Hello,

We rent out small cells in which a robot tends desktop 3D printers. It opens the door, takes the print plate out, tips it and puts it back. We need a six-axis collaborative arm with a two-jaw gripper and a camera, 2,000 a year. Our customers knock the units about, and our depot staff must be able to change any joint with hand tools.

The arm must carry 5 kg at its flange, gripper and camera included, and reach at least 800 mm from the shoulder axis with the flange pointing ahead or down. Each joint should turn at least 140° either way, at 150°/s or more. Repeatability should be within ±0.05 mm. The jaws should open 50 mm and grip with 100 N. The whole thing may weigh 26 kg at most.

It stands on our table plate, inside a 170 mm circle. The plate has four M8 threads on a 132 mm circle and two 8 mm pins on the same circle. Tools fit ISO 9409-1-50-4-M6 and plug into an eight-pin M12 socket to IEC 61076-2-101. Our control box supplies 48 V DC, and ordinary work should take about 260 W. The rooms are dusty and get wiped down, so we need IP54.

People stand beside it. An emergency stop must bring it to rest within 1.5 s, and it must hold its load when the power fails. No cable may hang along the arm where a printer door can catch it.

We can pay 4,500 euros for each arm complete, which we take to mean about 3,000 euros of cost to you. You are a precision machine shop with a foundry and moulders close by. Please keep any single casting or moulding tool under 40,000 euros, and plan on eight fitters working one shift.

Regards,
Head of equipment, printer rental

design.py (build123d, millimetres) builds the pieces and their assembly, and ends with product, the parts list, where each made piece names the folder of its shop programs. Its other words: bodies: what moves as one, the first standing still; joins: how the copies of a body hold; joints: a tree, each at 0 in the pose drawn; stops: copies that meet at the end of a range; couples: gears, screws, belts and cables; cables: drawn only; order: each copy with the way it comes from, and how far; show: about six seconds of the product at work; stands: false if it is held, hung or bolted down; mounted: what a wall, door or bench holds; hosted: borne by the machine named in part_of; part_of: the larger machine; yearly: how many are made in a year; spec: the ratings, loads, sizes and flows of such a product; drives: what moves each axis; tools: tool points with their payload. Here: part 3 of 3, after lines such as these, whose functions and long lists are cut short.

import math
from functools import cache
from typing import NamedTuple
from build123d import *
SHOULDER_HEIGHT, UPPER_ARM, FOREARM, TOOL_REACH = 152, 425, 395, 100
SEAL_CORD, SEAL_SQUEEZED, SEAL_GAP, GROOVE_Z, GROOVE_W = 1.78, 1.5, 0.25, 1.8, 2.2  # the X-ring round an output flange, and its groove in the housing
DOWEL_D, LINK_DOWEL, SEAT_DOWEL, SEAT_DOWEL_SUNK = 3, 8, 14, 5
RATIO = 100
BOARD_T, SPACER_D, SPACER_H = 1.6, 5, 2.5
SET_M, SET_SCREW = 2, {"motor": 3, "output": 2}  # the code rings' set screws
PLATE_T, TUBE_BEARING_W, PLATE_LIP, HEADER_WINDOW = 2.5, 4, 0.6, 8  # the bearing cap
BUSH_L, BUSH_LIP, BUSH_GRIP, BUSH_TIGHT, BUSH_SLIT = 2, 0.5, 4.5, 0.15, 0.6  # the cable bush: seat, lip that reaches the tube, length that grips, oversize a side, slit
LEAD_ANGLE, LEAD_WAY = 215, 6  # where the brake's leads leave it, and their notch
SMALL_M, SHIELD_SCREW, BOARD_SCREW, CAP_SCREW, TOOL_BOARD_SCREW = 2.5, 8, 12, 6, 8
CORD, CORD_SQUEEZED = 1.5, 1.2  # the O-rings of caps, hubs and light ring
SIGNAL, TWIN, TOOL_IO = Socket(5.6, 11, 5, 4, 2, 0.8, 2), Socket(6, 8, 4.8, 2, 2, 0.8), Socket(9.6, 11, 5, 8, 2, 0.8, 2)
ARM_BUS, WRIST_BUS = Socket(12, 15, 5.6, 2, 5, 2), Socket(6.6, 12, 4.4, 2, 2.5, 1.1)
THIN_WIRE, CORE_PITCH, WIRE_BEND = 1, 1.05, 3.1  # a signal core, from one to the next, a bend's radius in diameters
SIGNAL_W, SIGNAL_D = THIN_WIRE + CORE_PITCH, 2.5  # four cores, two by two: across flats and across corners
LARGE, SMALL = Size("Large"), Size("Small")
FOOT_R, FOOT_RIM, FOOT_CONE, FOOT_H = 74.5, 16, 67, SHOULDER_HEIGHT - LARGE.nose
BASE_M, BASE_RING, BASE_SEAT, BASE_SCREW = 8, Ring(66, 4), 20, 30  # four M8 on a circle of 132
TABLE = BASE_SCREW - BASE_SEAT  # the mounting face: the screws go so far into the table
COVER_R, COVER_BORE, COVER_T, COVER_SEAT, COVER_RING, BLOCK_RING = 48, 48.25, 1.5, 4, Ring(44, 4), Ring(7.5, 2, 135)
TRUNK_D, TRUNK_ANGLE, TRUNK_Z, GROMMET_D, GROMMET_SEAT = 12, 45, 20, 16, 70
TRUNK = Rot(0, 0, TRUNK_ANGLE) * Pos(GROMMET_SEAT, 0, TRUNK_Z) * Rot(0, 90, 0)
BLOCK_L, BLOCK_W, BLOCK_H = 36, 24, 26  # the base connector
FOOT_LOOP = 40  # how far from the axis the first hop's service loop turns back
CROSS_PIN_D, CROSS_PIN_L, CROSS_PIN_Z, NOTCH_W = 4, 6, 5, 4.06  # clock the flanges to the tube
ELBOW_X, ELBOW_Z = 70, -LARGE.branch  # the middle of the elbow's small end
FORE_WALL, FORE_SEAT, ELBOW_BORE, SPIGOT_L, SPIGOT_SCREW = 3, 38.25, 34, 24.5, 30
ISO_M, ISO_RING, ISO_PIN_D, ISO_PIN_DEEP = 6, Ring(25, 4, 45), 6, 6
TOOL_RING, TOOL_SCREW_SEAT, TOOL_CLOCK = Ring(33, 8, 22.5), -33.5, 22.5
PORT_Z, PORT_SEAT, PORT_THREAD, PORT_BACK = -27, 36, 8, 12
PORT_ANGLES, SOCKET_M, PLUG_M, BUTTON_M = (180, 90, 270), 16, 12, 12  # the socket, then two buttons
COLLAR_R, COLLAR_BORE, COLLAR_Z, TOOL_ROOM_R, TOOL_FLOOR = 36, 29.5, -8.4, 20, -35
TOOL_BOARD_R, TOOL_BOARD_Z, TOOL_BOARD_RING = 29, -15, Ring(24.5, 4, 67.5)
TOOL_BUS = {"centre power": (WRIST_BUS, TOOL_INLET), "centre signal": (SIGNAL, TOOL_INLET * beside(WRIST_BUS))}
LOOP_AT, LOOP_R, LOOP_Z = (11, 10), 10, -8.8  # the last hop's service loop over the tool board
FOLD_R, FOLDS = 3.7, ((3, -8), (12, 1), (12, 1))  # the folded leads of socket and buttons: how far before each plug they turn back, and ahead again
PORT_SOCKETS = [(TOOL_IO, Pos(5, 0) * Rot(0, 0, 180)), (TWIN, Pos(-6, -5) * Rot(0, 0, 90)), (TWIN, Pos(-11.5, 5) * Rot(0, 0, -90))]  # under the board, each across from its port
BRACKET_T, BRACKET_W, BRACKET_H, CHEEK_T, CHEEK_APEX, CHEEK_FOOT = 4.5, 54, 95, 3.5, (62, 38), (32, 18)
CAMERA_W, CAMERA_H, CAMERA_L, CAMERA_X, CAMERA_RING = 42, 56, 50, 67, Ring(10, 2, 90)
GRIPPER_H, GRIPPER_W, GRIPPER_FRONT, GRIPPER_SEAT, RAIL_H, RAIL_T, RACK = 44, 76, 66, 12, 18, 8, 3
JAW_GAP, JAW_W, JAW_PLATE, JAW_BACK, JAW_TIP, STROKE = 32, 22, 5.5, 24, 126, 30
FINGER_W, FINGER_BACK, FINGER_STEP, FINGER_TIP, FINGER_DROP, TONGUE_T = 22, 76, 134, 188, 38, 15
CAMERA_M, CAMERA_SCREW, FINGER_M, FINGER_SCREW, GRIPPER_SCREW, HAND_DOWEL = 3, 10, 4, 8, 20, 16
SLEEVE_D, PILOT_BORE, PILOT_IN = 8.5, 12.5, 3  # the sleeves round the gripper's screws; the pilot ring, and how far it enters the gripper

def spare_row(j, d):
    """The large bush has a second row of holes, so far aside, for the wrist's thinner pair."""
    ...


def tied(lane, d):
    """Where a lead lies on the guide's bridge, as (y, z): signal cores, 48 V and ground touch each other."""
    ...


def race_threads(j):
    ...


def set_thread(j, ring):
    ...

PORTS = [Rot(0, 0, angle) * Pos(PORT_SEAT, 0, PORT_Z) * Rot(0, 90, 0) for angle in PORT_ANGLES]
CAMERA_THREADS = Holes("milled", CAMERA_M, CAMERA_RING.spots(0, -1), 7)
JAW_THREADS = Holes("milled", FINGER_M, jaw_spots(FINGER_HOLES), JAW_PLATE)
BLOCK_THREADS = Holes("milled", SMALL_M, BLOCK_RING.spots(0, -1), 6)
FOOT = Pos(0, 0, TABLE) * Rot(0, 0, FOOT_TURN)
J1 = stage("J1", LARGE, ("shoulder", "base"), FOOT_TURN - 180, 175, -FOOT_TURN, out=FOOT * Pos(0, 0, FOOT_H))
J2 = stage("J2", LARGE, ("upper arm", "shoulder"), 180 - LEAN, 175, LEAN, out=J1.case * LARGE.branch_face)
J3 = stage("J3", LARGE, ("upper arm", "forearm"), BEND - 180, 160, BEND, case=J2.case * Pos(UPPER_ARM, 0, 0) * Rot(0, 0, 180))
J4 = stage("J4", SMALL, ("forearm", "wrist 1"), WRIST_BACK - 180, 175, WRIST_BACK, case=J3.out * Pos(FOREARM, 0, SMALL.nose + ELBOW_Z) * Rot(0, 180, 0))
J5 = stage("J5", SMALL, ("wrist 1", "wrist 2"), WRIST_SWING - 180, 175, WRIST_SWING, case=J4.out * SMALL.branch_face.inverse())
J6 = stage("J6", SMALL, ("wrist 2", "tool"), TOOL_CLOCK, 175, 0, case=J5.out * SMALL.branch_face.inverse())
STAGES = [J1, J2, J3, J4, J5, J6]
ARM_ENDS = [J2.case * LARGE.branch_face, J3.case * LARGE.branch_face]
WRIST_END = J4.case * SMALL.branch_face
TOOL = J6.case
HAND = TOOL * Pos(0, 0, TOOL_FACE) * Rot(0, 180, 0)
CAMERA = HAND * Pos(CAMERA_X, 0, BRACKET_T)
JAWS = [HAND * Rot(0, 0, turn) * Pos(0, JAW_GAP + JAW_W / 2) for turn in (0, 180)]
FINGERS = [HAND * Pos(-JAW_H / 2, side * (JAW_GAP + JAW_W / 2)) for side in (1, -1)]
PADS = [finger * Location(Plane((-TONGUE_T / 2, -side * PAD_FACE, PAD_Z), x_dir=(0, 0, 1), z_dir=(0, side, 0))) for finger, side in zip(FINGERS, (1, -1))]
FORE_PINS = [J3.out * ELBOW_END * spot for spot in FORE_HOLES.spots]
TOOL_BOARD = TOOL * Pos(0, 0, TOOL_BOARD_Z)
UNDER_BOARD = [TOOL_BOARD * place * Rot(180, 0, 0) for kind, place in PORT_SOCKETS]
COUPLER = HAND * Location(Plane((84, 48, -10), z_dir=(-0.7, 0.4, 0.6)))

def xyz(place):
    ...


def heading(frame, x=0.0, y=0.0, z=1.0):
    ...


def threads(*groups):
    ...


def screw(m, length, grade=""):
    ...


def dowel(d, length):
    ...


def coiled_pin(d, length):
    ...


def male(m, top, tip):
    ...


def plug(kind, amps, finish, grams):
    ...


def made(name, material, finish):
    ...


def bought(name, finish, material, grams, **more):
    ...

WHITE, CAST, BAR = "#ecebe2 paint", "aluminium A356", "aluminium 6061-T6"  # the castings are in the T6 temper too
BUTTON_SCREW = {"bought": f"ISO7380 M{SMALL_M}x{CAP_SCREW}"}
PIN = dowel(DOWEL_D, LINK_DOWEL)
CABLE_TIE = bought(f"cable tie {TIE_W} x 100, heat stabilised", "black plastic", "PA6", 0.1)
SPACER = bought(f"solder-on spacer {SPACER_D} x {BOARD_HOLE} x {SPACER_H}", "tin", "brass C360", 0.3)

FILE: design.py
def joint_pieces(j):
    by = lambda large, small: large if j is LARGE else small
    gear = f"strain wave reducer, high-torque cup type, size {by(25, 14)}, {RATIO}:1, hollow, {by('87 Nm rated, 140 average, 204 peak', '10 Nm rated, 14 average, 36 peak')}"
    motor = f"frameless servo motor {by('76 x 32, 48 V 530 W, 1.7 Nm', '50 x 18, 48 V 80 W, 0.25 Nm')}, 3000 rpm"
    race = f"crossed roller bearing {by('20 x 85 x 21, pitch circle 62', '11 x 55 x 16, pitch circle 32')}, sealed, with mounting and pin holes and an O-ring groove"
    brake = f"spring-applied brake {by('70 x 12, 48 V 7 W, 1.5 Nm', '48 x 10.5, 48 V 4 W, 0.25 Nm')}"
    thin = f"thin-section ball bearing {j.tube_bearing}-ZZ, {2 * j.tube_seat:g} x {2 * j.tube_bearing_r:g} x {TUBE_BEARING_W}"
    pieces = {
        "cap O-ring": {"bought": f"ORING {j.o_ring}x{CORD}"}, "hub O-ring": {"bought": f"ORING {j.hub_o_ring}x{CORD}"}, "gear O-ring": {"bought": f"ORING {j.gear_o_ring}x{j.gear_cord}"},
        "seam seal": bought(f"X-ring {by(107.67, 75.92)} x {SEAL_CORD}, PTFE-coated", "#4a4a48 rubber", "rubber NBR", by(1.1, 0.8)),
        "output bearing inner ring": bought(race, "steel", "bearing steel 100Cr6", by(400, 80), threads=threads(*race_threads(j))),
        "output bearing outer ring": bought(race, "steel", "bearing steel 100Cr6", by(255, 110)),
        "flexspline": bought(gear, "steel", "alloy steel 42CrMo4", by(85, 18)),
        "circular spline": bought(gear, "blackened steel", "ductile iron", by(175, 38)),
        "wave generator": bought(gear, "steel", "bearing steel 100Cr6", by(160, 36)),
        "tube seal": bought(f"shaft seal {2 * j.tube_r:g} x {2 * j.journal_r:g} x 3", "black rubber", "rubber NBR", by(1, 0.4)),
        "shaft seal": bought(f"shaft seal {2 * j.shaft_r:g} x {2 * j.seal_r:g} x {j.seal_w}", "black rubber", "rubber NBR", by(2, 0.8)),
        "stator": bought(motor, "copper", "electrical steel M270-35A", by(510, 140)),
        "rotor": bought(motor, "blackened steel", "steel C45", by(245, 32)),
        "rotor bearing inner ring": {"bought": f"BEARING {j.bearing}"},
        "rotor bearing outer ring": {"bought": f"BEARING {j.bearing}"},
        "tube bearing inner ring": bought(thin, "steel", "bearing steel 100Cr6", by(1.6, 0.7)),
        "tube bearing outer ring": bought(thin, "steel", "bearing steel 100Cr6", by(2.4, 1.1)),
        # it presses harder than the wave generator pulls in a braked stop: 165 N at 204 Nm, 52 N at 36 Nm
        "wave spring": bought(f"nested wave spring for bearing {j.bearing}, free height 2.4, {by(240, 110)} N at {j.spring_h}", "blackened steel", "spring steel", by(2, 0.8)),
        "brake": bought(brake, "zinc steel", "mild steel S235", by(270, 100)),
        "brake disc": bought(brake, "#6b5b45 plastic", "mild steel S235", by(25, 10)),
        "motor code ring": bought(f"magnetic code ring {2 * j.code_r:g}, 17 bits", "blackened steel", "stainless steel 430", by(37, 14.5), threads=threads(set_thread(j, "motor"))),
        "output code ring": bought(f"magnetic code ring {2 * j.code_split - 0.6:g}, 19 bits", "blackened steel", "stainless steel 430", by(8.5, 4.5), threads=threads(set_thread(j, "output"))),
        "encoder board": bought("dual absolute encoder read board, 3.3 V 0.4 W, SPI", "#1d5c33 plastic", "FR4", by(14, 7)),
        "gap pad": bought(f"thermal gap pad {j.pad_size[0]} x {j.pad_size[1]} x 3, 3 W/mK, self-adhesive", "#7fa3c4 rubber", "silicone", by(2, 1.2)),
        "bus socket": plug(j.power, by(30, 8), by("yellow plastic", "white plastic"), by(4, 1)), "signal socket": plug(SIGNAL, 3, "black plastic", 0.6),
        "motor socket": plug(j.motor, by(16, 8), by("black plastic", "white plastic"), by(3, 1.2)), "brake socket": plug(TWIN, 2, "white plastic", 0.4),
        **by({"wrist socket": plug(WRIST_BUS, 8, "white plastic", 1)}, {}),
        "board spacer": SPACER, "hub pin": coiled_pin(*j.hub_pin), "cup pin": coiled_pin(*j.cup_pin),
        **{f"{ring} ring screw": {"bought": f"ISO4026 M{SET_M}x{length}"} for ring, length in SET_SCREW.items()},
        "link screw": screw(j.m, j.link_screw, 12.9), "hub screw": screw(j.hub_m, j.hub_screw, 12.9), "cup screw": screw(j.hub_m, j.cup_screw, 12.9), "tie screw": screw(j.m, j.tie_screw, 12.9),
        "shield screw": screw(SMALL_M, SHIELD_SCREW), "seat screw": screw(j.m, j.seat_screw, 12.9), "brake screw": screw(j.brake_m, j.brake_screw), "board screw": screw(SMALL_M, BOARD_SCREW),
        "cap screw": {**BUTTON_SCREW, "finish": "zinc steel"}, "link dowel": PIN, "seat dowel": dowel(DOWEL_D, SEAT_DOWEL), "race dowel": PIN, "spline dowel": dowel(DOWEL_D, j.spline_dowel),
    }
    pieces = {f"{j.name} {name}": piece for name, piece in pieces.items()}
    for name, material, finish in (("housing", CAST, WHITE), ("cap disc", "PC-ABS", "#ecebe2 plastic"), ("cap rim", "PC-ABS", "#ee4f1c plastic"), ("output flange", "aluminium 7075-T6", "aluminium"),
                                   ("cable tube", "stainless steel 420", "stainless steel"), ("gear case", BAR, "aluminium"), ("motor casing", BAR, "aluminium"), ("end shield", BAR, "aluminium"),
                                   ("rotor shaft", "alloy steel 42CrMo4", "steel"), ("board carrier", BAR, "aluminium"), ("bearing cap", BAR, "aluminium"), ("drive board", "FR4", "#1d5c33 plastic"),
                                   ("cable bush", "rubber NBR", "black rubber"), ("wire guide", "PA6", "black plastic")):
        pieces |= made(f"{j.name} {name}", material, finish)
    return pieces


def numbered(name, count, first=1):
    return [f"{name}-{k}" for k in range(first, first + count)]


def of(s, *names):
    """The copies of these pieces in one joint."""
    j = s.size
    counts = {"link screw": j.link_ring.count, "hub screw": j.hub_ring.count, "cup screw": j.cup_ring.count, "tie screw": j.tie_ring.count, "seat screw": j.seat_ring.count,
              "shield screw": j.shield_ring.count, "cap screw": j.cap_ring.count, "brake screw": j.brake_ring.count, "board screw": j.board_ring.count,
              "rotor bearing inner ring": 2, "rotor bearing outer ring": 2, "bus socket": 2, "signal socket": 2, "board spacer": j.board_ring.count, "hub pin": j.hub_pins.count, "cup pin": j.cup_pins.count,
              "gear O-ring": len(j.gear_faces)}
    return [copy for name in names for count in [counts.get(name, 1)] for copy in numbered(f"{j.name} {name}", count, STAGES.index(s) % 3 * count + 1)]


TURNS_WITH_OUTPUT = ("hub O-ring", "output flange", "cable tube", "cable bush", "link screw", "link dowel", "hub screw", "output bearing inner ring", "flexspline", "cup screw", "output code ring",
                     "hub pin", "cup pin", "output ring screw", "tube bearing inner ring")
TURNS_WITH_ROTOR = ("rotor shaft", "rotor", "rotor bearing inner ring", "wave generator", "tube seal", "brake disc", "motor code ring", "motor ring screw")
SOCKETS = {j: [name.partition(" ")[2] for name in joint_pieces(j) if name.endswith("socket")] for j in (LARGE, SMALL)}

TIES = dict(zip((s.name for s in STAGES), (*numbered("Large cable tie", 2), "Elbow cable tie-1", *numbered("Small cable tie", 3))))
ON_TOOL_BOARD, UNDER_TOOL_BOARD = ["Tool bus socket-1", "Tool signal socket-1"], ["Port lead socket-1", *numbered("Button lead socket", 2), *numbered("Tool board spacer", TOOL_BOARD_RING.count)]
SLEEVES = numbered("Bracket sleeve", ISO_RING.count)

bodies = {
    "base": ["Foot-1", "Foot cover-1", "Base connector-1", "Grommet-1", *numbered("Cover screw", COVER_RING.count + BLOCK_RING.count), *numbered("Base screw", BASE_RING.count)],
    "shoulder": [],
    "upper arm": ["Upper arm tube-1", *numbered("Tube flange", 2), *numbered("Band", 2), *numbered("Tube screw", 2 * LARGE.link_ring.count), *numbered("Tube dowel", 2), *numbered("Cross pin", 2)],
    "forearm": ["Elbow-1", "Forearm tube-1", "Wrist spigot-1", "Spigot dowel-1", *numbered("Spigot screw", SMALL.link_ring.count), *numbered("Forearm pin", 2)],
    "wrist 1": [],
    "wrist 2": [],
    "tool": ["Tool base-1", "Light ring-1", *numbered("Light O-ring", 2), "Tool flange-1", *numbered("Tool screw", TOOL_RING.count), "Tool board-1", *numbered("Tool board screw", TOOL_BOARD_RING.count), "Tool socket-1",
             "Tool dowel-1", *ON_TOOL_BOARD, *UNDER_TOOL_BOARD, "Pilot ring-1", *SLEEVES,
             *numbered("Teach button", 2), "Hand dowel-1", "Camera bracket-1", "Camera-1", *numbered("Camera screw", CAMERA_RING.count), "Gripper body-1", *numbered("Gripper screw", ISO_RING.count), "Tool plug-1", "Lead coupler-1"],
    "right jaw": ["Gripper jaw-1", "Jaw knuckle-1", "Finger-1", "Finger pad-1", *numbered("Finger screw", 2)],
    "left jaw": ["Gripper jaw-2", "Jaw knuckle-2", "Finger-2", "Finger pad-2", *numbered("Finger screw", 2, 3)],
}
joints, couples, drives, joins = [], [], [], []  # the controller limits the ranges of J1 to J6; there are no stops
for s in STAGES:
    names = [name.partition(" ")[2] for name in joint_pieces(s.size)]
    bodies[s.case_body] += of(s, *(name for name in names if name not in TURNS_WITH_OUTPUT + TURNS_WITH_ROTOR)) + [TIES[s.name]]
    bodies[s.out_body] += of(s, *TURNS_WITH_OUTPUT)
    bodies[f"{s.name} rotor"] = of(s, *TURNS_WITH_ROTOR)
    housing_moves = s in (J1, J2)
    fixed, moving = (s.out_body, s.case_body) if housing_moves else (s.case_body, s.out_body)
    joints += [{"name": s.name, "type": "hinge", "on": fixed, "moves": moving, "at": xyz(s.case * Pos(0, 0, s.size.race_front)), "axis": heading(s.case), "range": s.travel},
               {"name": f"{s.name} rotor", "type": "hinge", "on": s.case_body, "moves": f"{s.name} rotor", "at": xyz(s.case * Pos(0, 0, s.size.stack_z)), "axis": heading(s.case)}]
    couples.append({"follows": f"{s.name} rotor", "drive": s.name, "ratio": RATIO if housing_moves else -RATIO, "between": of(s, "wave generator", "flexspline"), "unit": True})
    # 1.7 Nm x 100 x 0.72 and 0.25 Nm x 100 x 0.56, within the average torque that each gear allows; the drives limit the peak
    rated, peak = (122, 150) if s.size is LARGE else (14, 28)
    drives.append({"joint": s.name, "by": of(s, "stator", "rotor"), "rated": rated, "peak": peak, "speed": 180, "brake": True})
    for piece, seat, how in (("stator", "motor casing", "glue"), ("shaft seal", "motor casing", "press"), ("seat dowel", "motor casing", "press"), ("rotor", "rotor shaft", "glue"),
                             ("rotor bearing inner ring", "rotor shaft", "press"), ("wave generator", "rotor shaft", "press"), ("tube seal", "wave generator", "press"),
                             ("cable tube", "output flange", "glue"), ("cable bush", "output flange", "press"), ("cable bush", "cable tube", "press"),
                             ("hub pin", "output flange", "press"), ("hub pin", "output bearing inner ring", "press"), ("cup pin", "flexspline", "press"), ("cup pin", "output bearing inner ring", "press"),
                             ("race dowel", "gear case", "press"), ("spline dowel", "gear case", "press"), ("tube bearing outer ring", "bearing cap", "press"), ("gap pad", "bearing cap", "glue"),
                             ("wire guide", "drive board", "glue"), *((name, "drive board", "solder") for name in (*SOCKETS[s.size], "board spacer"))):
        joins += [[copy, of(s, seat)[0], how] for copy in of(s, piece)]
    joins += [[of(s, "rotor bearing outer ring")[0], *of(s, "motor casing"), "press"], [TIES[s.name], *of(s, "wire guide"), "tie"]]

LINKS = dict(zip((s.name for s in STAGES), ("Foot-1", *of(J1, "housing"), "Elbow-1", *of(J5, "housing"), *of(J6, "housing"), "Tool base-1")))  # what each output flange is screwed to
joins += [[*of(s, "link dowel"), LINKS[s.name], "press"] for s in STAGES]
for k, s in ((1, J2), (2, J3)):
    joins += [[f"Tube flange-{k}", "Upper arm tube-1", "glue"], [f"Tube dowel-{k}", *of(s, "housing"), "press"], [f"Band-{k}", "Upper arm tube-1", "press"],
              [f"Cross pin-{k}", f"Tube flange-{k}", "press"]]
joins += [["Forearm tube-1", "Elbow-1", "glue"], ["Forearm tube-1", "Wrist spigot-1", "glue"], ["Spigot dowel-1", *of(J4, "housing"), "press"], ["Grommet-1", "Foot-1", "press"],
          ["Forearm pin-1", "Elbow-1", "press"], ["Forearm pin-2", "Wrist spigot-1", "press"], ["Tool dowel-1", "Tool flange-1", "press"],
          *([copy, "Tool board-1", "solder"] for copy in ON_TOOL_BOARD + UNDER_TOOL_BOARD), *([sleeve, "Camera bracket-1", "press"] for sleeve in SLEEVES),
          *([f"Finger pad-{k}", f"Finger-{k}", "glue"] for k in (1, 2)),
          ["Hand dowel-1", "Tool flange-1", "press"]]  # an m6 pin in the standard's H7 hole, set with retaining compound
joints += [{"name": name, "type": "slide", "on": "tool", "moves": name, "at": xyz(jaw * Pos(0, 0, GRIPPER_FRONT)), "axis": heading(HAND, 0, -side, 0), "range": [0, STROKE]}
           for name, jaw, side in zip(("right jaw", "left jaw"), JAWS, (1, -1))]
couples.append({"follows": "left jaw", "drive": "right jaw", "ratio": 1, "between": ["Gripper jaw-2", "Gripper jaw-1"], "unit": True})
drives.append({"joint": "right jaw", "by": ["Gripper body-1", "Gripper jaw-1"], "rated": 60, "peak": 100, "speed": 50, "brake": True})


# ---------------------------------------------------------------- order of assembly
# The screws are set with medium threadlocker, and the faces between links with flange sealant. The gears take 15 g and 3.5 g of grease.
# The caps' screws have a dry nylon patch instead, as the liquid cracks PC-ABS.
# The tie screws are tightened crosswise in three passes while the motor turns slowly, and the gear's torque ripple is then measured. The X-rings are greased,
# and grease holds the gears' O-rings in their grooves. The cable tube passes its lip seal under a fitting sleeve.
# The cup's coiled pins are driven once its pilot has centred it, and its screws' heads keep them in. The hub screws draw the flange home over its pins and pilot.
# A hop is laid in its slit bush and threaded up the tube before the cartridge goes onto its link; it is plugged, given its slack and tied before the cap goes on.
# J1's hop and the trunk cable are plugged to the base connector while the cover is held 80 under the foot. J2's hop ends on J1's board, so J1's cap follows J2's cartridge.
# The tool board is plugged to socket and buttons while it is held 40 over the tool flange, and to the last hop while that flange is held 50 from the tool base.
# A joint is changed from its own cap: plugs, boards and seat screws out, the arm drawn apart there, then its link screws.
# With the code rings' set screws loose, the brake comes off at the back and the flange with its tube at the front, which bares the tie screws.
# Elbow, forearm tube and J4's housing are one bonded and pinned link; J4's cartridge comes out of it like any other.


def put(copies, frame, way=(0, 0, 1), travel=150):
    return {"put": [copies] if isinstance(copies, str) else copies, "from": heading(frame, *way), "travel": travel}


def cartridge(s):
    """A joint without its housing and boards, built and tested on the bench."""
    back = lambda *names: put(of(s, *names), s.case)
    front = lambda *names: put(of(s, *names), s.case, (0, 0, -1))
    inner, outer, o_rings = of(s, "rotor bearing inner ring"), of(s, "rotor bearing outer ring"), of(s, "gear O-ring")
    return [
        {"group": f"{s.name} shaft", "steps": [{"put": of(s, "rotor shaft")}, back("rotor"), put([inner[0], outer[0]], s.case, (0, 0, -1)), put([inner[1], outer[1]], s.case)]},
        {"group": f"{s.name} motor", "steps": [{"put": of(s, "motor casing")}, front("shaft seal"), back("stator"), back("seat dowel"), put(f"@{s.name} shaft", s.case), back("wave spring"),
                                               back("end shield"), back("shield screw"), front("wave generator"), front("tube seal")]},
        {"group": f"{s.name} flange", "steps": [{"put": of(s, "output flange")}, back("cable tube"), back("hub pin"), back("hub O-ring")]},
        {"group": f"{s.name} gear case", "steps": [{"put": of(s, "gear case")}, front("race dowel"), back("spline dowel")]},
        {"group": f"{s.name} rigid ring", "steps": [{"put": of(s, "circular spline")}, put(o_rings[1], s.case, (0, 0, -1)), put(o_rings[2], s.case)]},
        {"group": f"{s.name} motor ring", "steps": [{"put": of(s, "motor code ring")}, put(of(s, "motor ring screw"), s.case, (1, 0, 0))]},
        {"group": f"{s.name} cartridge", "steps": [
            {"put": of(s, "output bearing inner ring", "output bearing outer ring")}, put(o_rings[0], s.case), put(f"@{s.name} gear case", s.case), back("flexspline"), back("cup pin"), back("cup screw"),
            put(f"@{s.name} rigid ring", s.case), put(f"@{s.name} motor", s.case), front("tie screw"), put(f"@{s.name} flange", s.case, (0, 0, -1)), front("hub screw"),
            back("brake", "brake disc"), put(f"@{s.name} motor ring", s.case), back("output code ring"), put(of(s, "output ring screw"), s.out, (1, 0, 0)),
            back("board carrier"), back("brake screw"), front("cable bush")]},
        {"group": f"{s.name} bearing cap", "steps": [{"put": of(s, "bearing cap")}, front("tube bearing inner ring", "tube bearing outer ring"), back("gap pad")]},
        {"group": f"{s.name} board", "steps": [{"put": of(s, "drive board")}, back(*SOCKETS[s.size]), front("board spacer"), back("wire guide")]},
    ]


def housing(s):
    return [{"put": of(s, "housing")}, put(of(s, "seam seal"), s.case, (0, 0, -1))]


def bolt_on(s):
    """The cartridge goes onto the link at its output flange, while its housing is still off."""
    return [put(of(s, "link dowel"), s.case), put(f"@{s.name} cartridge", s.case), put(of(s, "link screw"), s.case)]


def close_up(s, *before_cap):
    """From the cap's end: the screws between housing and cartridge, the boards, the cable tie, the cap."""
    return [put(of(s, "seat screw"), s.case), put(of(s, "encoder board"), s.case), put(f"@{s.name} bearing cap", s.case), put(f"@{s.name} board", s.case),
            put(of(s, "board screw"), s.case), {"put": [TIES[s.name]], "in_place": "tied"}, *before_cap, *(put(of(s, name), s.case) for name in ("cap O-ring", "cap disc", "cap rim", "cap screw"))]


def tube_flange(k):
    end, count = ARM_ENDS[k - 1], LARGE.link_ring.count
    return [put(f"Tube dowel-{k}", end), put(f"@tube flange {k}", end), put(numbered("Tube screw", count, (k - 1) * count + 1), end)]


BELOW = (0, 0, -1)
order = [
    *(step for s in STAGES for step in cartridge(s)),
    *({"group": f"tube flange {k}", "steps": [{"put": [f"Tube flange-{k}"]}, put(f"Cross pin-{k}", ARM_ENDS[k - 1], (1, 0, 0))]} for k in (1, 2)),
    {"group": "cover", "steps": [{"put": ["Foot cover-1"]}, put("Base connector-1", FOOT), put(numbered("Cover screw", BLOCK_RING.count, COVER_RING.count + 1), FOOT, BELOW)]},
    {"put": ["Foot-1"]}, put("Grommet-1", FOOT * TRUNK), *bolt_on(J1), put("@cover", FOOT, BELOW), put(numbered("Cover screw", COVER_RING.count), FOOT, BELOW), put(numbered("Base screw", BASE_RING.count), FOOT),
    {"group": "J1 housing", "steps": housing(J1)}, put("@J1 housing", J1.case), *close_up(J1, *bolt_on(J2)),
    {"group": "J2 housing", "steps": housing(J2)}, put("@J2 housing", J2.case), *close_up(J2),
    *tube_flange(1), put("Upper arm tube-1", ARM_ENDS[0]), put("Band-1", ARM_ENDS[0], travel=UPPER_ARM), put("Band-2", ARM_ENDS[0]),
    {"group": "elbow housing", "steps": [*housing(J3), *tube_flange(2)]}, put("@elbow housing", ARM_ENDS[0]),
    {"group": "forearm", "steps": [*housing(J4), put("Spigot dowel-1", WRIST_END), put("Wrist spigot-1", WRIST_END), put(numbered("Spigot screw", SMALL.link_ring.count), WRIST_END),
                                   put("Forearm tube-1", WRIST_END), put("Elbow-1", WRIST_END), put(numbered("Forearm pin", 2), FORE_PINS[0]), *bolt_on(J3)]},
    put("@forearm", J3.case, BELOW), *close_up(J3),
    {"group": "wrist 1", "steps": [*housing(J5), *bolt_on(J4)]}, put("@wrist 1", J4.case, BELOW), *close_up(J4),
    {"group": "wrist 2", "steps": [*housing(J6), *bolt_on(J5)]}, put("@wrist 2", J5.case, BELOW), *close_up(J5),
    {"group": "tool board", "steps": [{"put": ["Tool board-1"]}, put(ON_TOOL_BOARD, TOOL), put(UNDER_TOOL_BOARD, TOOL, BELOW)]},
    {"group": "tool flange", "steps": [{"put": ["Tool flange-1"]}, *(put(copy, TOOL * port) for copy, port in zip(["Tool socket-1", *numbered("Teach button", 2)], PORTS)),
                                       put("@tool board", TOOL), put(numbered("Tool board screw", TOOL_BOARD_RING.count), TOOL), *(put(copy, TOOL) for copy in ("Tool dowel-1", "Light O-ring-1", "Light ring-1", "Light O-ring-2"))]},
    {"group": "tool base", "steps": [{"put": ["Tool base-1"]}, *bolt_on(J6)]}, put("@tool base", TOOL, BELOW), *close_up(J6),
    put("@tool flange", HAND), put(numbered("Tool screw", TOOL_RING.count), HAND), put("Hand dowel-1", HAND), put("Pilot ring-1", HAND),
    {"group": "camera", "steps": [{"put": ["Camera bracket-1"]}, put(SLEEVES, HAND), put("Camera-1", HAND), put(numbered("Camera screw", CAMERA_RING.count), HAND, BELOW)]}, put("@camera", HAND),
    put(["Gripper body-1", *numbered("Gripper jaw", 2), *numbered("Jaw knuckle", 2)], HAND), put(numbered("Gripper screw", ISO_RING.count), HAND),
    *({"group": f"finger {k}", "steps": [{"put": [f"Finger-{k}"]}, put(f"Finger pad-{k}", PADS[k - 1], BELOW)]} for k in (1, 2)),
    put("@finger 1", HAND, (-1, 0, 0)), put("@finger 2", HAND, (-1, 0, 0)), put(numbered("Finger screw", 4), HAND, (-1, 0, 0)), put("Tool plug-1", TOOL * PORTS[0]), put("Lead coupler-1", HAND, (0, 1, 0)),
]


# ---------------------------------------------------------------- wiring


def way(body, frame, *points):
    """Points of a cable, each as (x, y, z) and the direction there."""
    return [[body, xyz(frame * Pos(*at)), heading(frame, *toward)] for at, toward in points]


def backward(points):
    return [[body, at, [-v for v in toward]] for body, at, toward in reversed(points)]


def side_by_side(points, frame, places):
    """Loose cores that follow one way without twisting. Each place is (left, up) at the first point, where up is the frame's Z."""
    up, last, cores = Vector(heading(frame)), Vector(points[0][2]), [[] for _ in places]
    for body, at, toward in points:
        ahead = Vector(toward)
        up -= (last + ahead) * up.dot(ahead) / (1 + last.dot(ahead))
        last = ahead
        for core, (y, z) in zip(cores, places):
            core.append([body, xyz(Pos(Vector(at) + up.cross(ahead) * y + up * z)), toward])
    return cores


AHEAD, BACK, LEFT, RIGHT, RISE, FALL = (1, 0, 0), (-1, 0, 0), (0, 1, 0), (0, -1, 0), (0, 0, 1), (0, 0, -1)
TWO_ROWS = (-CORE_PITCH / 2, CORE_PITCH / 2)


def bus_core(sockets, end, lane):
    """Where a lead leaves its plug: 48 V and ground in the lanes -1 and 0, the four signal cores in lane 1."""
    kind, place = sockets[f"{end} {'signal' if lane == 1 else 'power'}"]
    return place * Pos(0, 0 if lane == 1 else kind.lanes()[lane + 1], BOARD_T + kind.height / 2)


def over_guide(s, lane, d):
    """From the plug that faces the board's centre, under the cable tie, to the guide's flare."""
    j, r, (y, z) = s.size, WIRE_BEND * d, tied(lane, d)
    fused = s is J3 and lane < 1
    plug = Pos(0, 0, -BOARD_T) * bus_core(j.sockets, "wrist" if fused else "centre", lane)
    x, _, height = plug.position
    turn = [((x, y + r, height), RIGHT), ((x + r, y, z), AHEAD)] if fused else []
    return way(s.case_body, s.board(), (xyz(plug), heading(plug, *AHEAD)), *turn, ((-j.tie_x, y, z), AHEAD), ((-r, y, z), AHEAD))


def through_joint(s, lane, d):
    """From the board down the cable tube to the bush. The hop twists only here, between tie and bush, and lies in slack waves; 48 V and ground change places."""
    j, points = s.size, over_guide(s, lane, d)
    top, bottom = j.board_z + BOARD_T + tied(lane, d)[1] - WIRE_BEND * d, j.boss_z + BUSH_L + BUSH_GRIP
    for k in range(j.waves + 1):
        part = k / j.waves
        pitch = (1 - part) * (d + 0.3) + part * j.lane
        sway = 0 if k == 0 else j.sway * (-1) ** k if k < j.waves else -spare_row(j, d) * (lane < 1)
        place = Pos(0, -pitch) if lane == 1 else Pos(0, pitch / 2) * Rot(0, 0, 180 * part) * Pos(0, (lane + 0.5) * pitch)
        points += way(s.case_body if part < 0.5 else s.out_body, s.case * Rot(0, 0, part * s.twist) * Pos(sway, 0, top + part * (bottom - top)) * place, ((0, 0, 0), FALL))
    return points


def down_past_bulkhead(s, plug, d, x, y, aside=0.0):
    """From a socket across the board, over its edge and down through the bulkhead's window."""
    j, r = s.size, WIRE_BEND * d
    plug = Pos(0, 0, j.board_z) * plug
    run = (j.drop_x - plug.position.X) / heading(plug, *AHEAD)[0]
    return (way(s.case_body, s.case * plug, ((0, 0, 0), AHEAD), ((run - r, aside, 0), AHEAD), ((run, aside, -r), FALL))
            + way(s.case_body, s.case, ((x, y, j.shield_back + 0.5), FALL)))


def through_branch(s, lane, d):
    j = s.size
    y, r = lane * j.lane, WIRE_BEND * d
    across = max(d, SIGNAL_D) if lane == 1 else d  # the signal cores bend as one, under the cap's skirt
    return down_past_bulkhead(s, bus_core(j.sockets, "branch", lane), across, j.through_x, y) + way(s.case_body, s.case, ((j.through_x, y, j.nose + r), FALL), ((j.through_x + r, y, j.nose), AHEAD))


def motor_lead(s, lane):
    j, (kind, place) = s.size, s.size.sockets["motor"]
    y, r = lane * j.lane, WIRE_BEND * j.phase_wire
    return (down_past_bulkhead(s, place * Pos(0, lane * kind.pitch, BOARD_T + kind.height / 2), j.phase_wire, j.phase_x, y, j.phase_y - place.position.Y)
            + way(s.case_body, s.case, ((j.phase_x, y, j.lead_z + r), FALL), ((j.phase_x - r, y, j.lead_z), BACK), ((j.turns_r, y, j.lead_z), BACK)))


def brake_lead(s, y):
    j = s.size
    top, r, z, plug = j.board_z + BOARD_T + TWIN.height / 2, 4.5, j.brake_back - 2, j.sockets["brake"][1].position.length
    return way(s.case_body, s.case * Rot(0, 0, LEAD_ANGLE), ((plug, y, top), AHEAD), ((j.brake_r + r + 0.5, y, top - r - 1), FALL), ((j.brake_r + r, y, z + r), FALL), ((j.brake_r, y, z), BACK))


def port_leads(k):
    """From a plug under the tool board to the socket or a button, folded in an S in the flange's room, so that the board can be lifted out to plug them."""
    kind, place, (far, near), r = PORT_SOCKETS[k][0], UNDER_BOARD[k], FOLDS[k], FOLD_R
    fold = [((0, 0, 0), AHEAD), ((far, 0, 0), AHEAD), ((far + r, 0, r), RISE), ((far, 0, 2 * r), BACK), ((near, 0, 2 * r), BACK), ((near - r, 0, 3 * r), RISE), ((near, 0, 4 * r), AHEAD)]
    onward = (-near, 0, 3 * r) if kind.rows == 2 else (far, 0, 4 * r)  # the socket's leads cross between the turns of the buttons'
    points = way("tool", place * Pos(0, 0, kind.height / 2), *fold, (onward, AHEAD)) + way("tool", TOOL * PORTS[k], ((0, 0, -PORT_BACK), RISE))
    return side_by_side(points, place, [(y, z) for z in (TWO_ROWS if kind.rows == 2 else [0]) for y in kind.lanes()])


def foot_loop(lane):
    """From J1's bush out and back again to the base connector; it lets the cover come 80 away from the foot."""
    r, y, bush, plug = WIRE_BEND * LARGE.wire, lane * LARGE.lane, FOOT_H + LARGE.boss_z, COVER_SEAT + BLOCK_H
    turn = (bush - plug) / 2 - r
    return way("base", FOOT, ((0, y, bush), FALL), ((r, y, bush - r), AHEAD), ((FOOT_LOOP, y, bush - r), AHEAD), ((FOOT_LOOP + turn, y, bush - r - turn), FALL),
               ((FOOT_LOOP, y, plug + r), BACK), ((r, y, plug + r), BACK), ((0, y, plug), FALL))


def service_loop(lane):
    """From J6's bush once round over the tool board to its plugs; it lets the tool flange come 60 away."""
    r, aside, (x, y) = WIRE_BEND * SMALL.wire, lane * SMALL.lane, LOOP_AT
    web, out = SMALL.boss_z + BUSH_L, LOOP_R + aside
    plug = TOOL_BOARD * bus_core(TOOL_BUS, "centre", lane)
    return (way("tool", TOOL, ((0, -aside, web + 0.5), FALL), ((r, -aside, web + 0.5 - r), AHEAD), ((x, y - out, LOOP_Z), AHEAD), ((x + out, y, LOOP_Z), LEFT), ((x, y + out, LOOP_Z), BACK))
            + way("tool", plug, ((r + SMALL.lane - aside, 8 - aside, 2), RIGHT), ((0, 0, 0), BACK)))


def harness(lane):
    """One lane of each hop between the base connector and the tool board: its power leads' diameter, the joint it starts in, its way. The tool takes no 48 V of the drives."""
    large, small, y = LARGE.wire, SMALL.wire, lane * LARGE.lane
    elbow = way("forearm", J3.out, ((spare_row(LARGE, small) * (lane < 1), y, -15), FALL), ((-ELBOW_Z - 15, y, ELBOW_Z), AHEAD))
    hops = [(large, J1, through_joint(J1, lane, large) + foot_loop(lane)),
            (large, J2, through_joint(J2, lane, large) + backward(through_branch(J1, lane, large))),
            (large, J2, through_branch(J2, lane, large) + way("upper arm", ARM_ENDS[0], ((y, 0, UPPER_ARM / 2 - LARGE.branch), RISE)) + backward(through_branch(J3, lane, large))),
            (small, J3, through_joint(J3, lane, small) + elbow + backward(through_branch(J4, lane, small))),
            (small, J4, through_joint(J4, lane, small) + backward(through_branch(J5, lane, small))),
            (small, J5, through_joint(J5, lane, small) + backward(through_branch(J6, lane, small)))]
    return hops if lane == -1 else [*hops, (small, J6, through_joint(J6, lane, small) + service_loop(lane))]


def cable(d, colour, points):
    return {"d": d, "finish": f"{colour} rubber", "through": points}


# Rails; drives, SAFE and AUX come from the control box's 48 V, 1.2 kW supply by the trunk cable to the base connector, and run from board to board
#   48 V, drives: fused at 25 A, red and black, 2.5 mm2 and 30 A plugs as far as J3. About 260 W at work; J2 and J3 lifting the payload at full speed
#     take 17 A, and the controller plans moves within 22 A. A resistor in the box takes the braking energy.
#   48 V, wrist: from the wrist socket of J3's board, behind an 8 A fuse on that board, which guards all the 0.75 mm2 leads and 8 A plugs from there on.
#     The three large boards are alike. A blind plug fills the wrist socket of J1 and J2, and J3's large centre socket.
#   SAFE, 48 V, fused at 1.5 A, the grey core: the brake coils and the gate drivers' 12 V (0.1 A, made on each drive board by a 60 V converter).
#     A diode stands before that converter, so that the coils' current dies in their Zener clamps when SAFE opens.
#   AUX, 48 V, fused at 2 A, the brown core: 3.3 V (0.2 A on each board, by a 60 V converter) for controllers, encoders and bus, and the tool's supply.
#   24 V, 1.5 A: made from AUX on the tool board; its controller switches and measures it and cuts it above 1.6 A, with a resettable fuse behind that, which holds 3 A cold and 1.7 A hot.
#   The emergency stop is of category 1 (IEC 60204-1). The drives first slow the arm under power, within their peak torques: 0.4 s from 1 m/s, 1.1 s at worst.
#     After 1.2 s a timed safety relay opens SAFE, and the drives' rail by two contactors, whatever the drives have done. Without SAFE no transistor can switch
#     and all brakes close, on a standing arm. AUX stays on, so the stop is watched; the gripper's own brake holds its jaws, on a power cut too.
#   Only a power cut or a fault closes the brakes at speed. With the payload, J2's gear then bears 190 Nm and J4's 35, within their peaks of 204 and 36.
#     At rest the brakes hold 150 and 25 Nm without the gears' friction, against 118 and 11 of weight.
#     Speed limit within people's reach: 250 mm/s at elbow, flange, fingertips and plate. Above it the controller starts the emergency stop.
#   To free a person, a key switch in the box closes SAFE alone: a chosen brake then opens, and the shorted windings let the arm be moved slowly by hand.
# Loads and inputs
#   Motors J1 to J6: three half bridges on the joint's drive board, three leads to its motor socket (16 A peak on the large, 4 A on the small).
#     A thermistor watches the bridges, and the controller works the windings' heat out from the measured currents.
#   Brakes J1 to J6: a low-side switch on the drive board, two leads to its brake socket.
#   Encoders J1 to J6: the encoder board's stacking header, into the drive board's SPI.
#   Bus: CAN, the white and blue cores, ended by 120 ohms in the box and on the tool board; the pair is twisted, and drawn straight
#   Each hop is a finished, tested pair of leads. Their plugs pass a wrist's 7.4 mm throat one after the other: 6.2 and 6.6 across corners (11.9 in the large 14.4).
#   All cores are fine-stranded and PTFE-covered, and have no common jacket, so each finds its own way when a joint turns. 175 degrees take 0.4 mm of their 2 to 3 mm of slack.
#   Teach buttons and lamps: on the tool board, two leads and a plug to each button.
#   Tool socket: 24 V, RS-485 with a surge diode array, two inputs and two protected outputs, on one plug; the analogue pair is left out
#   Gripper: 24 V and RS-485 from the tool socket by its own lead. It closes at 100 N, and its brake then locks the jaws.
#   Camera: 24 V by a branch at the coupler in the gripper's lead; its picture goes to the host by radio.
#   The trunk cable runs on to the box, and is drawn cut short
cables = [cable(d, colour, points) for lane, colour in ((-1, "red"), (0, "black")) for d, s, points in harness(lane)]
for d, s, points in harness(1):
    cores = side_by_side(points, s.case, [(y, z) for y in TWO_ROWS for z in TWO_ROWS])
    cables += [cable(THIN_WIRE, colour, core) for core, colour in zip(cores, ("brown", "grey", "white", "blue"))]
for s in STAGES:
    cables += [cable(s.size.phase_wire, colour, motor_lead(s, lane)) for lane, colour in ((-1, "yellow"), (0, "green"), (1, "blue"))]
    cables += [cable(THIN_WIRE, colour, brake_lead(s, y)) for y, colour in zip(TWIN.lanes(), ("red", "black"))]
for k in range(len(PORTS)):
    cables += [cable(THIN_WIRE, colour, points) for points, colour in zip(port_leads(k), ("red", "black", "white", "blue", "brown", "green", "yellow", "grey"))]
cables += [
    cable(TRUNK_D, "black", way("base", FOOT * TRUNK, ((0, 0, BLOCK_L / 2 - GROMMET_SEAT), RISE), ((0, 0, 3), RISE))
          + way("base", Pos(0, 0, TABLE), ((57, 100, 13), (-0.08, 1, -0.1)), ((32, 253, 9), (-0.25, 1, -0.02)), ((1, 357, 7), (-0.33, 1, 0)))),
    cable(5, "dark grey", way("tool", TOOL * PORTS[0], ((0, 0, 46), RISE)) + way("tool", HAND, ((113, 20, -21), (0, 1, 0))) + way("tool", COUPLER, ((0, 0, -24), RISE))),
    cable(5, "dark grey", way("tool", COUPLER, ((0, 0, 24), RISE)) + way("tool", HAND, ((15, 68, 18), (-1, 0, 0)), ((-12, GRIPPER_W / 2 + 4, 15), (0, -1, 0)), ((-12, GRIPPER_W / 2, 15), (0, -1, 0)))),
    cable(3, "black", way("tool", CAMERA, ((-10, CAMERA_W / 2, 42), (0, 1, 0))) + way("tool", HAND, ((87.6, 45.9, -4.4), (-0.52, 0.3, -0.8)))),  # to the coupler's side
]

GRIPPER = "two-jaw servo gripper with motor, spring-applied brake and rack drive, 24 V 20 W, 60 mm stroke, 100 N"
product = {
    "name": "Six-axis collaborative arm, 5 kg",
    "yearly": 2000,
    "pieces": {
        **joint_pieces(LARGE), **joint_pieces(SMALL),
        **made("Foot", CAST, WHITE), **made("Foot cover", "aluminium 5052-H32", "aluminium"), **made("Upper arm tube", BAR, WHITE), **made("Tube flange", BAR, "aluminium"),
        **made("Band", "TPE", "#8f959a plastic"), **made("Elbow", CAST, WHITE), **made("Forearm tube", BAR, WHITE), **made("Wrist spigot", BAR, "aluminium"),
        **made("Tool base", BAR, "aluminium"), **made("Light ring", "PC", "#b9d3f2 plastic"), **made("Tool flange", BAR, "aluminium"), **made("Tool board", "FR4", "#1d5c33 plastic"),
        **made("Camera bracket", "PA6-GF30", "#f1f0e6 plastic"), **made("Finger", "PA6-GF30", "#f1f0e6 plastic"),
        **made("Finger pad", "rubber NBR", "#dcdcd4 rubber"), **made("Pilot ring", BAR, "aluminium"),
        "Base connector": bought("7-way keyed connector block with cable clamp, 48 V 30 A", "dark grey plastic", "PA6-GF30", 35, threads=threads(BLOCK_THREADS)),
        "Large cable tie": CABLE_TIE, "Elbow cable tie": CABLE_TIE, "Small cable tie": CABLE_TIE,
        "Grommet": bought("cable grommet 12 x 16", "black rubber", "rubber EPDM", 1.5),
        "Light O-ring": {"bought": f"ORING {2 * COLLAR_R}x{CORD}"},
        "Tool bus socket": joint_pieces(SMALL)["Small bus socket"], "Tool signal socket": joint_pieces(SMALL)["Small signal socket"],
        "Port lead socket": plug(TOOL_IO, 3, "black plastic", 1), "Button lead socket": joint_pieces(SMALL)["Small brake socket"], "Tool board spacer": SPACER,
        "Tool socket": bought("M12 8-way flush panel socket with leads, M16 x 1.5 mounting, 30 V 2 A", "nickel", "brass C360", 14,
                              threads=[male(SOCKET_M, 0, -PORT_THREAD), {**male(PLUG_M, 1.8, -5), "male": False}]),
        "Teach button": bought("flush push button 12 mm with leads, IP65", "black plastic", "PA6", 4, threads=[male(BUTTON_M, 0, -PORT_THREAD)]),
        "Tool plug": bought("M12 8-way moulded plug", "dark grey plastic", "TPU", 14, threads=[male(PLUG_M, 3, -5)]),
        "Bracket sleeve": bought(f"knurled compression limiter for M{ISO_M}, {SLEEVE_D} x {BRACKET_T}", "zinc steel", "mild steel S235", 0.8),
        "Lead coupler": bought("in-line round plug and socket of the gripper's lead, with a branch for the camera", "nickel", "brass C360", 22),
        "Camera": bought("radio camera with lens and antenna window, 24 V 5 W", "black plastic", BAR, 110, threads=threads(CAMERA_THREADS)),
        "Gripper body": bought(GRIPPER, "aluminium", BAR, 530),
        "Gripper jaw": bought(GRIPPER, "black paint", BAR, 90, threads=threads(JAW_THREADS)),
        "Jaw knuckle": bought(GRIPPER, "aluminium", BAR, 40),
        "Base screw": {**screw(BASE_M, BASE_SCREW), "finish": "zinc steel", "hosted": True}, "Cover screw": BUTTON_SCREW, "Tool board screw": {"bought": f"ISO7380 M{SMALL_M}x{TOOL_BOARD_SCREW}"},
        "Tube screw": screw(LARGE.m, LARGE.link_screw), "Spigot screw": screw(SMALL.m, SPIGOT_SCREW), "Tool screw": screw(SMALL.m, SPIGOT_SCREW),
        "Camera screw": screw(CAMERA_M, CAMERA_SCREW), "Gripper screw": screw(ISO_M, GRIPPER_SCREW), "Finger screw": screw(FINGER_M, FINGER_SCREW),
        "Tube dowel": PIN, "Spigot dowel": PIN, "Tool dowel": PIN, "Cross pin": dowel(CROSS_PIN_D, CROSS_PIN_L), "Hand dowel": dowel(ISO_PIN_D, HAND_DOWEL),
        "Forearm pin": {**dowel(CROSS_PIN_D, CROSS_PIN_L), "finish": WHITE},
    },
    "bodies": bodies,
    "joins": joins,
    "joints": joints,
    "couples": couples,
    "drives": drives,
    "stops": [{"joint": name, "at": at, "between": [f"Gripper jaw-{k}", "Gripper body-1"]} for k, name in ((1, "right jaw"), (2, "left jaw")) for at in (0, STROKE)],
    "tools": [{"on": "Tool flange-1", "at": xyz(HAND), "payload_kg": 5}],
    "cables": cables,
    "order": order,
    "show": [
        {"move": {"right jaw": STROKE - 4}, "seconds": 0.6},
        {"move": {"J2": -30, "J3": 22, "J4": -8}, "seconds": 1.2},
        {"move": {"J1": -100, "J2": -20, "J3": -10, "J4": -30, "J5": -40}, "seconds": 1.5},
        {"move": {"J2": 0, "J3": -5, "J4": -5, "J5": 0, "J6": 175}, "seconds": 1.3},
        {"move": {"right jaw": 0}, "seconds": 0.5},
        {"move": {"J1": 0, "J2": 0, "J3": 0, "J4": 0, "J5": 0, "J6": 0}, "seconds": 1.6},
    ],
    "stands": False,
    "mounted": ["Foot-1", *numbered("Base screw", BASE_RING.count)],
    "part_of": "work table",  # its plate takes the base screws, and isn't drawn
    "spec": {"grams": 23000, "volts": 48, "watts": 260, "ip": 54,  # 22 kg of arm, and an estimated 1 kg of gripper and camera
             "loads": [{"on": "Tool flange-1", "newtons": 49},
                       {"on": "Finger-1", "newtons": 100, "way": heading(HAND, 0, 1, 0), "at": xyz(FINGERS[0] * Pos(-TONGUE_T / 2, 0, FINGER_TIP - 5))}],
             "mates": [["Foot-1", "PCD 132"], ["Tool flange-1", "PCD 50"]]},
}
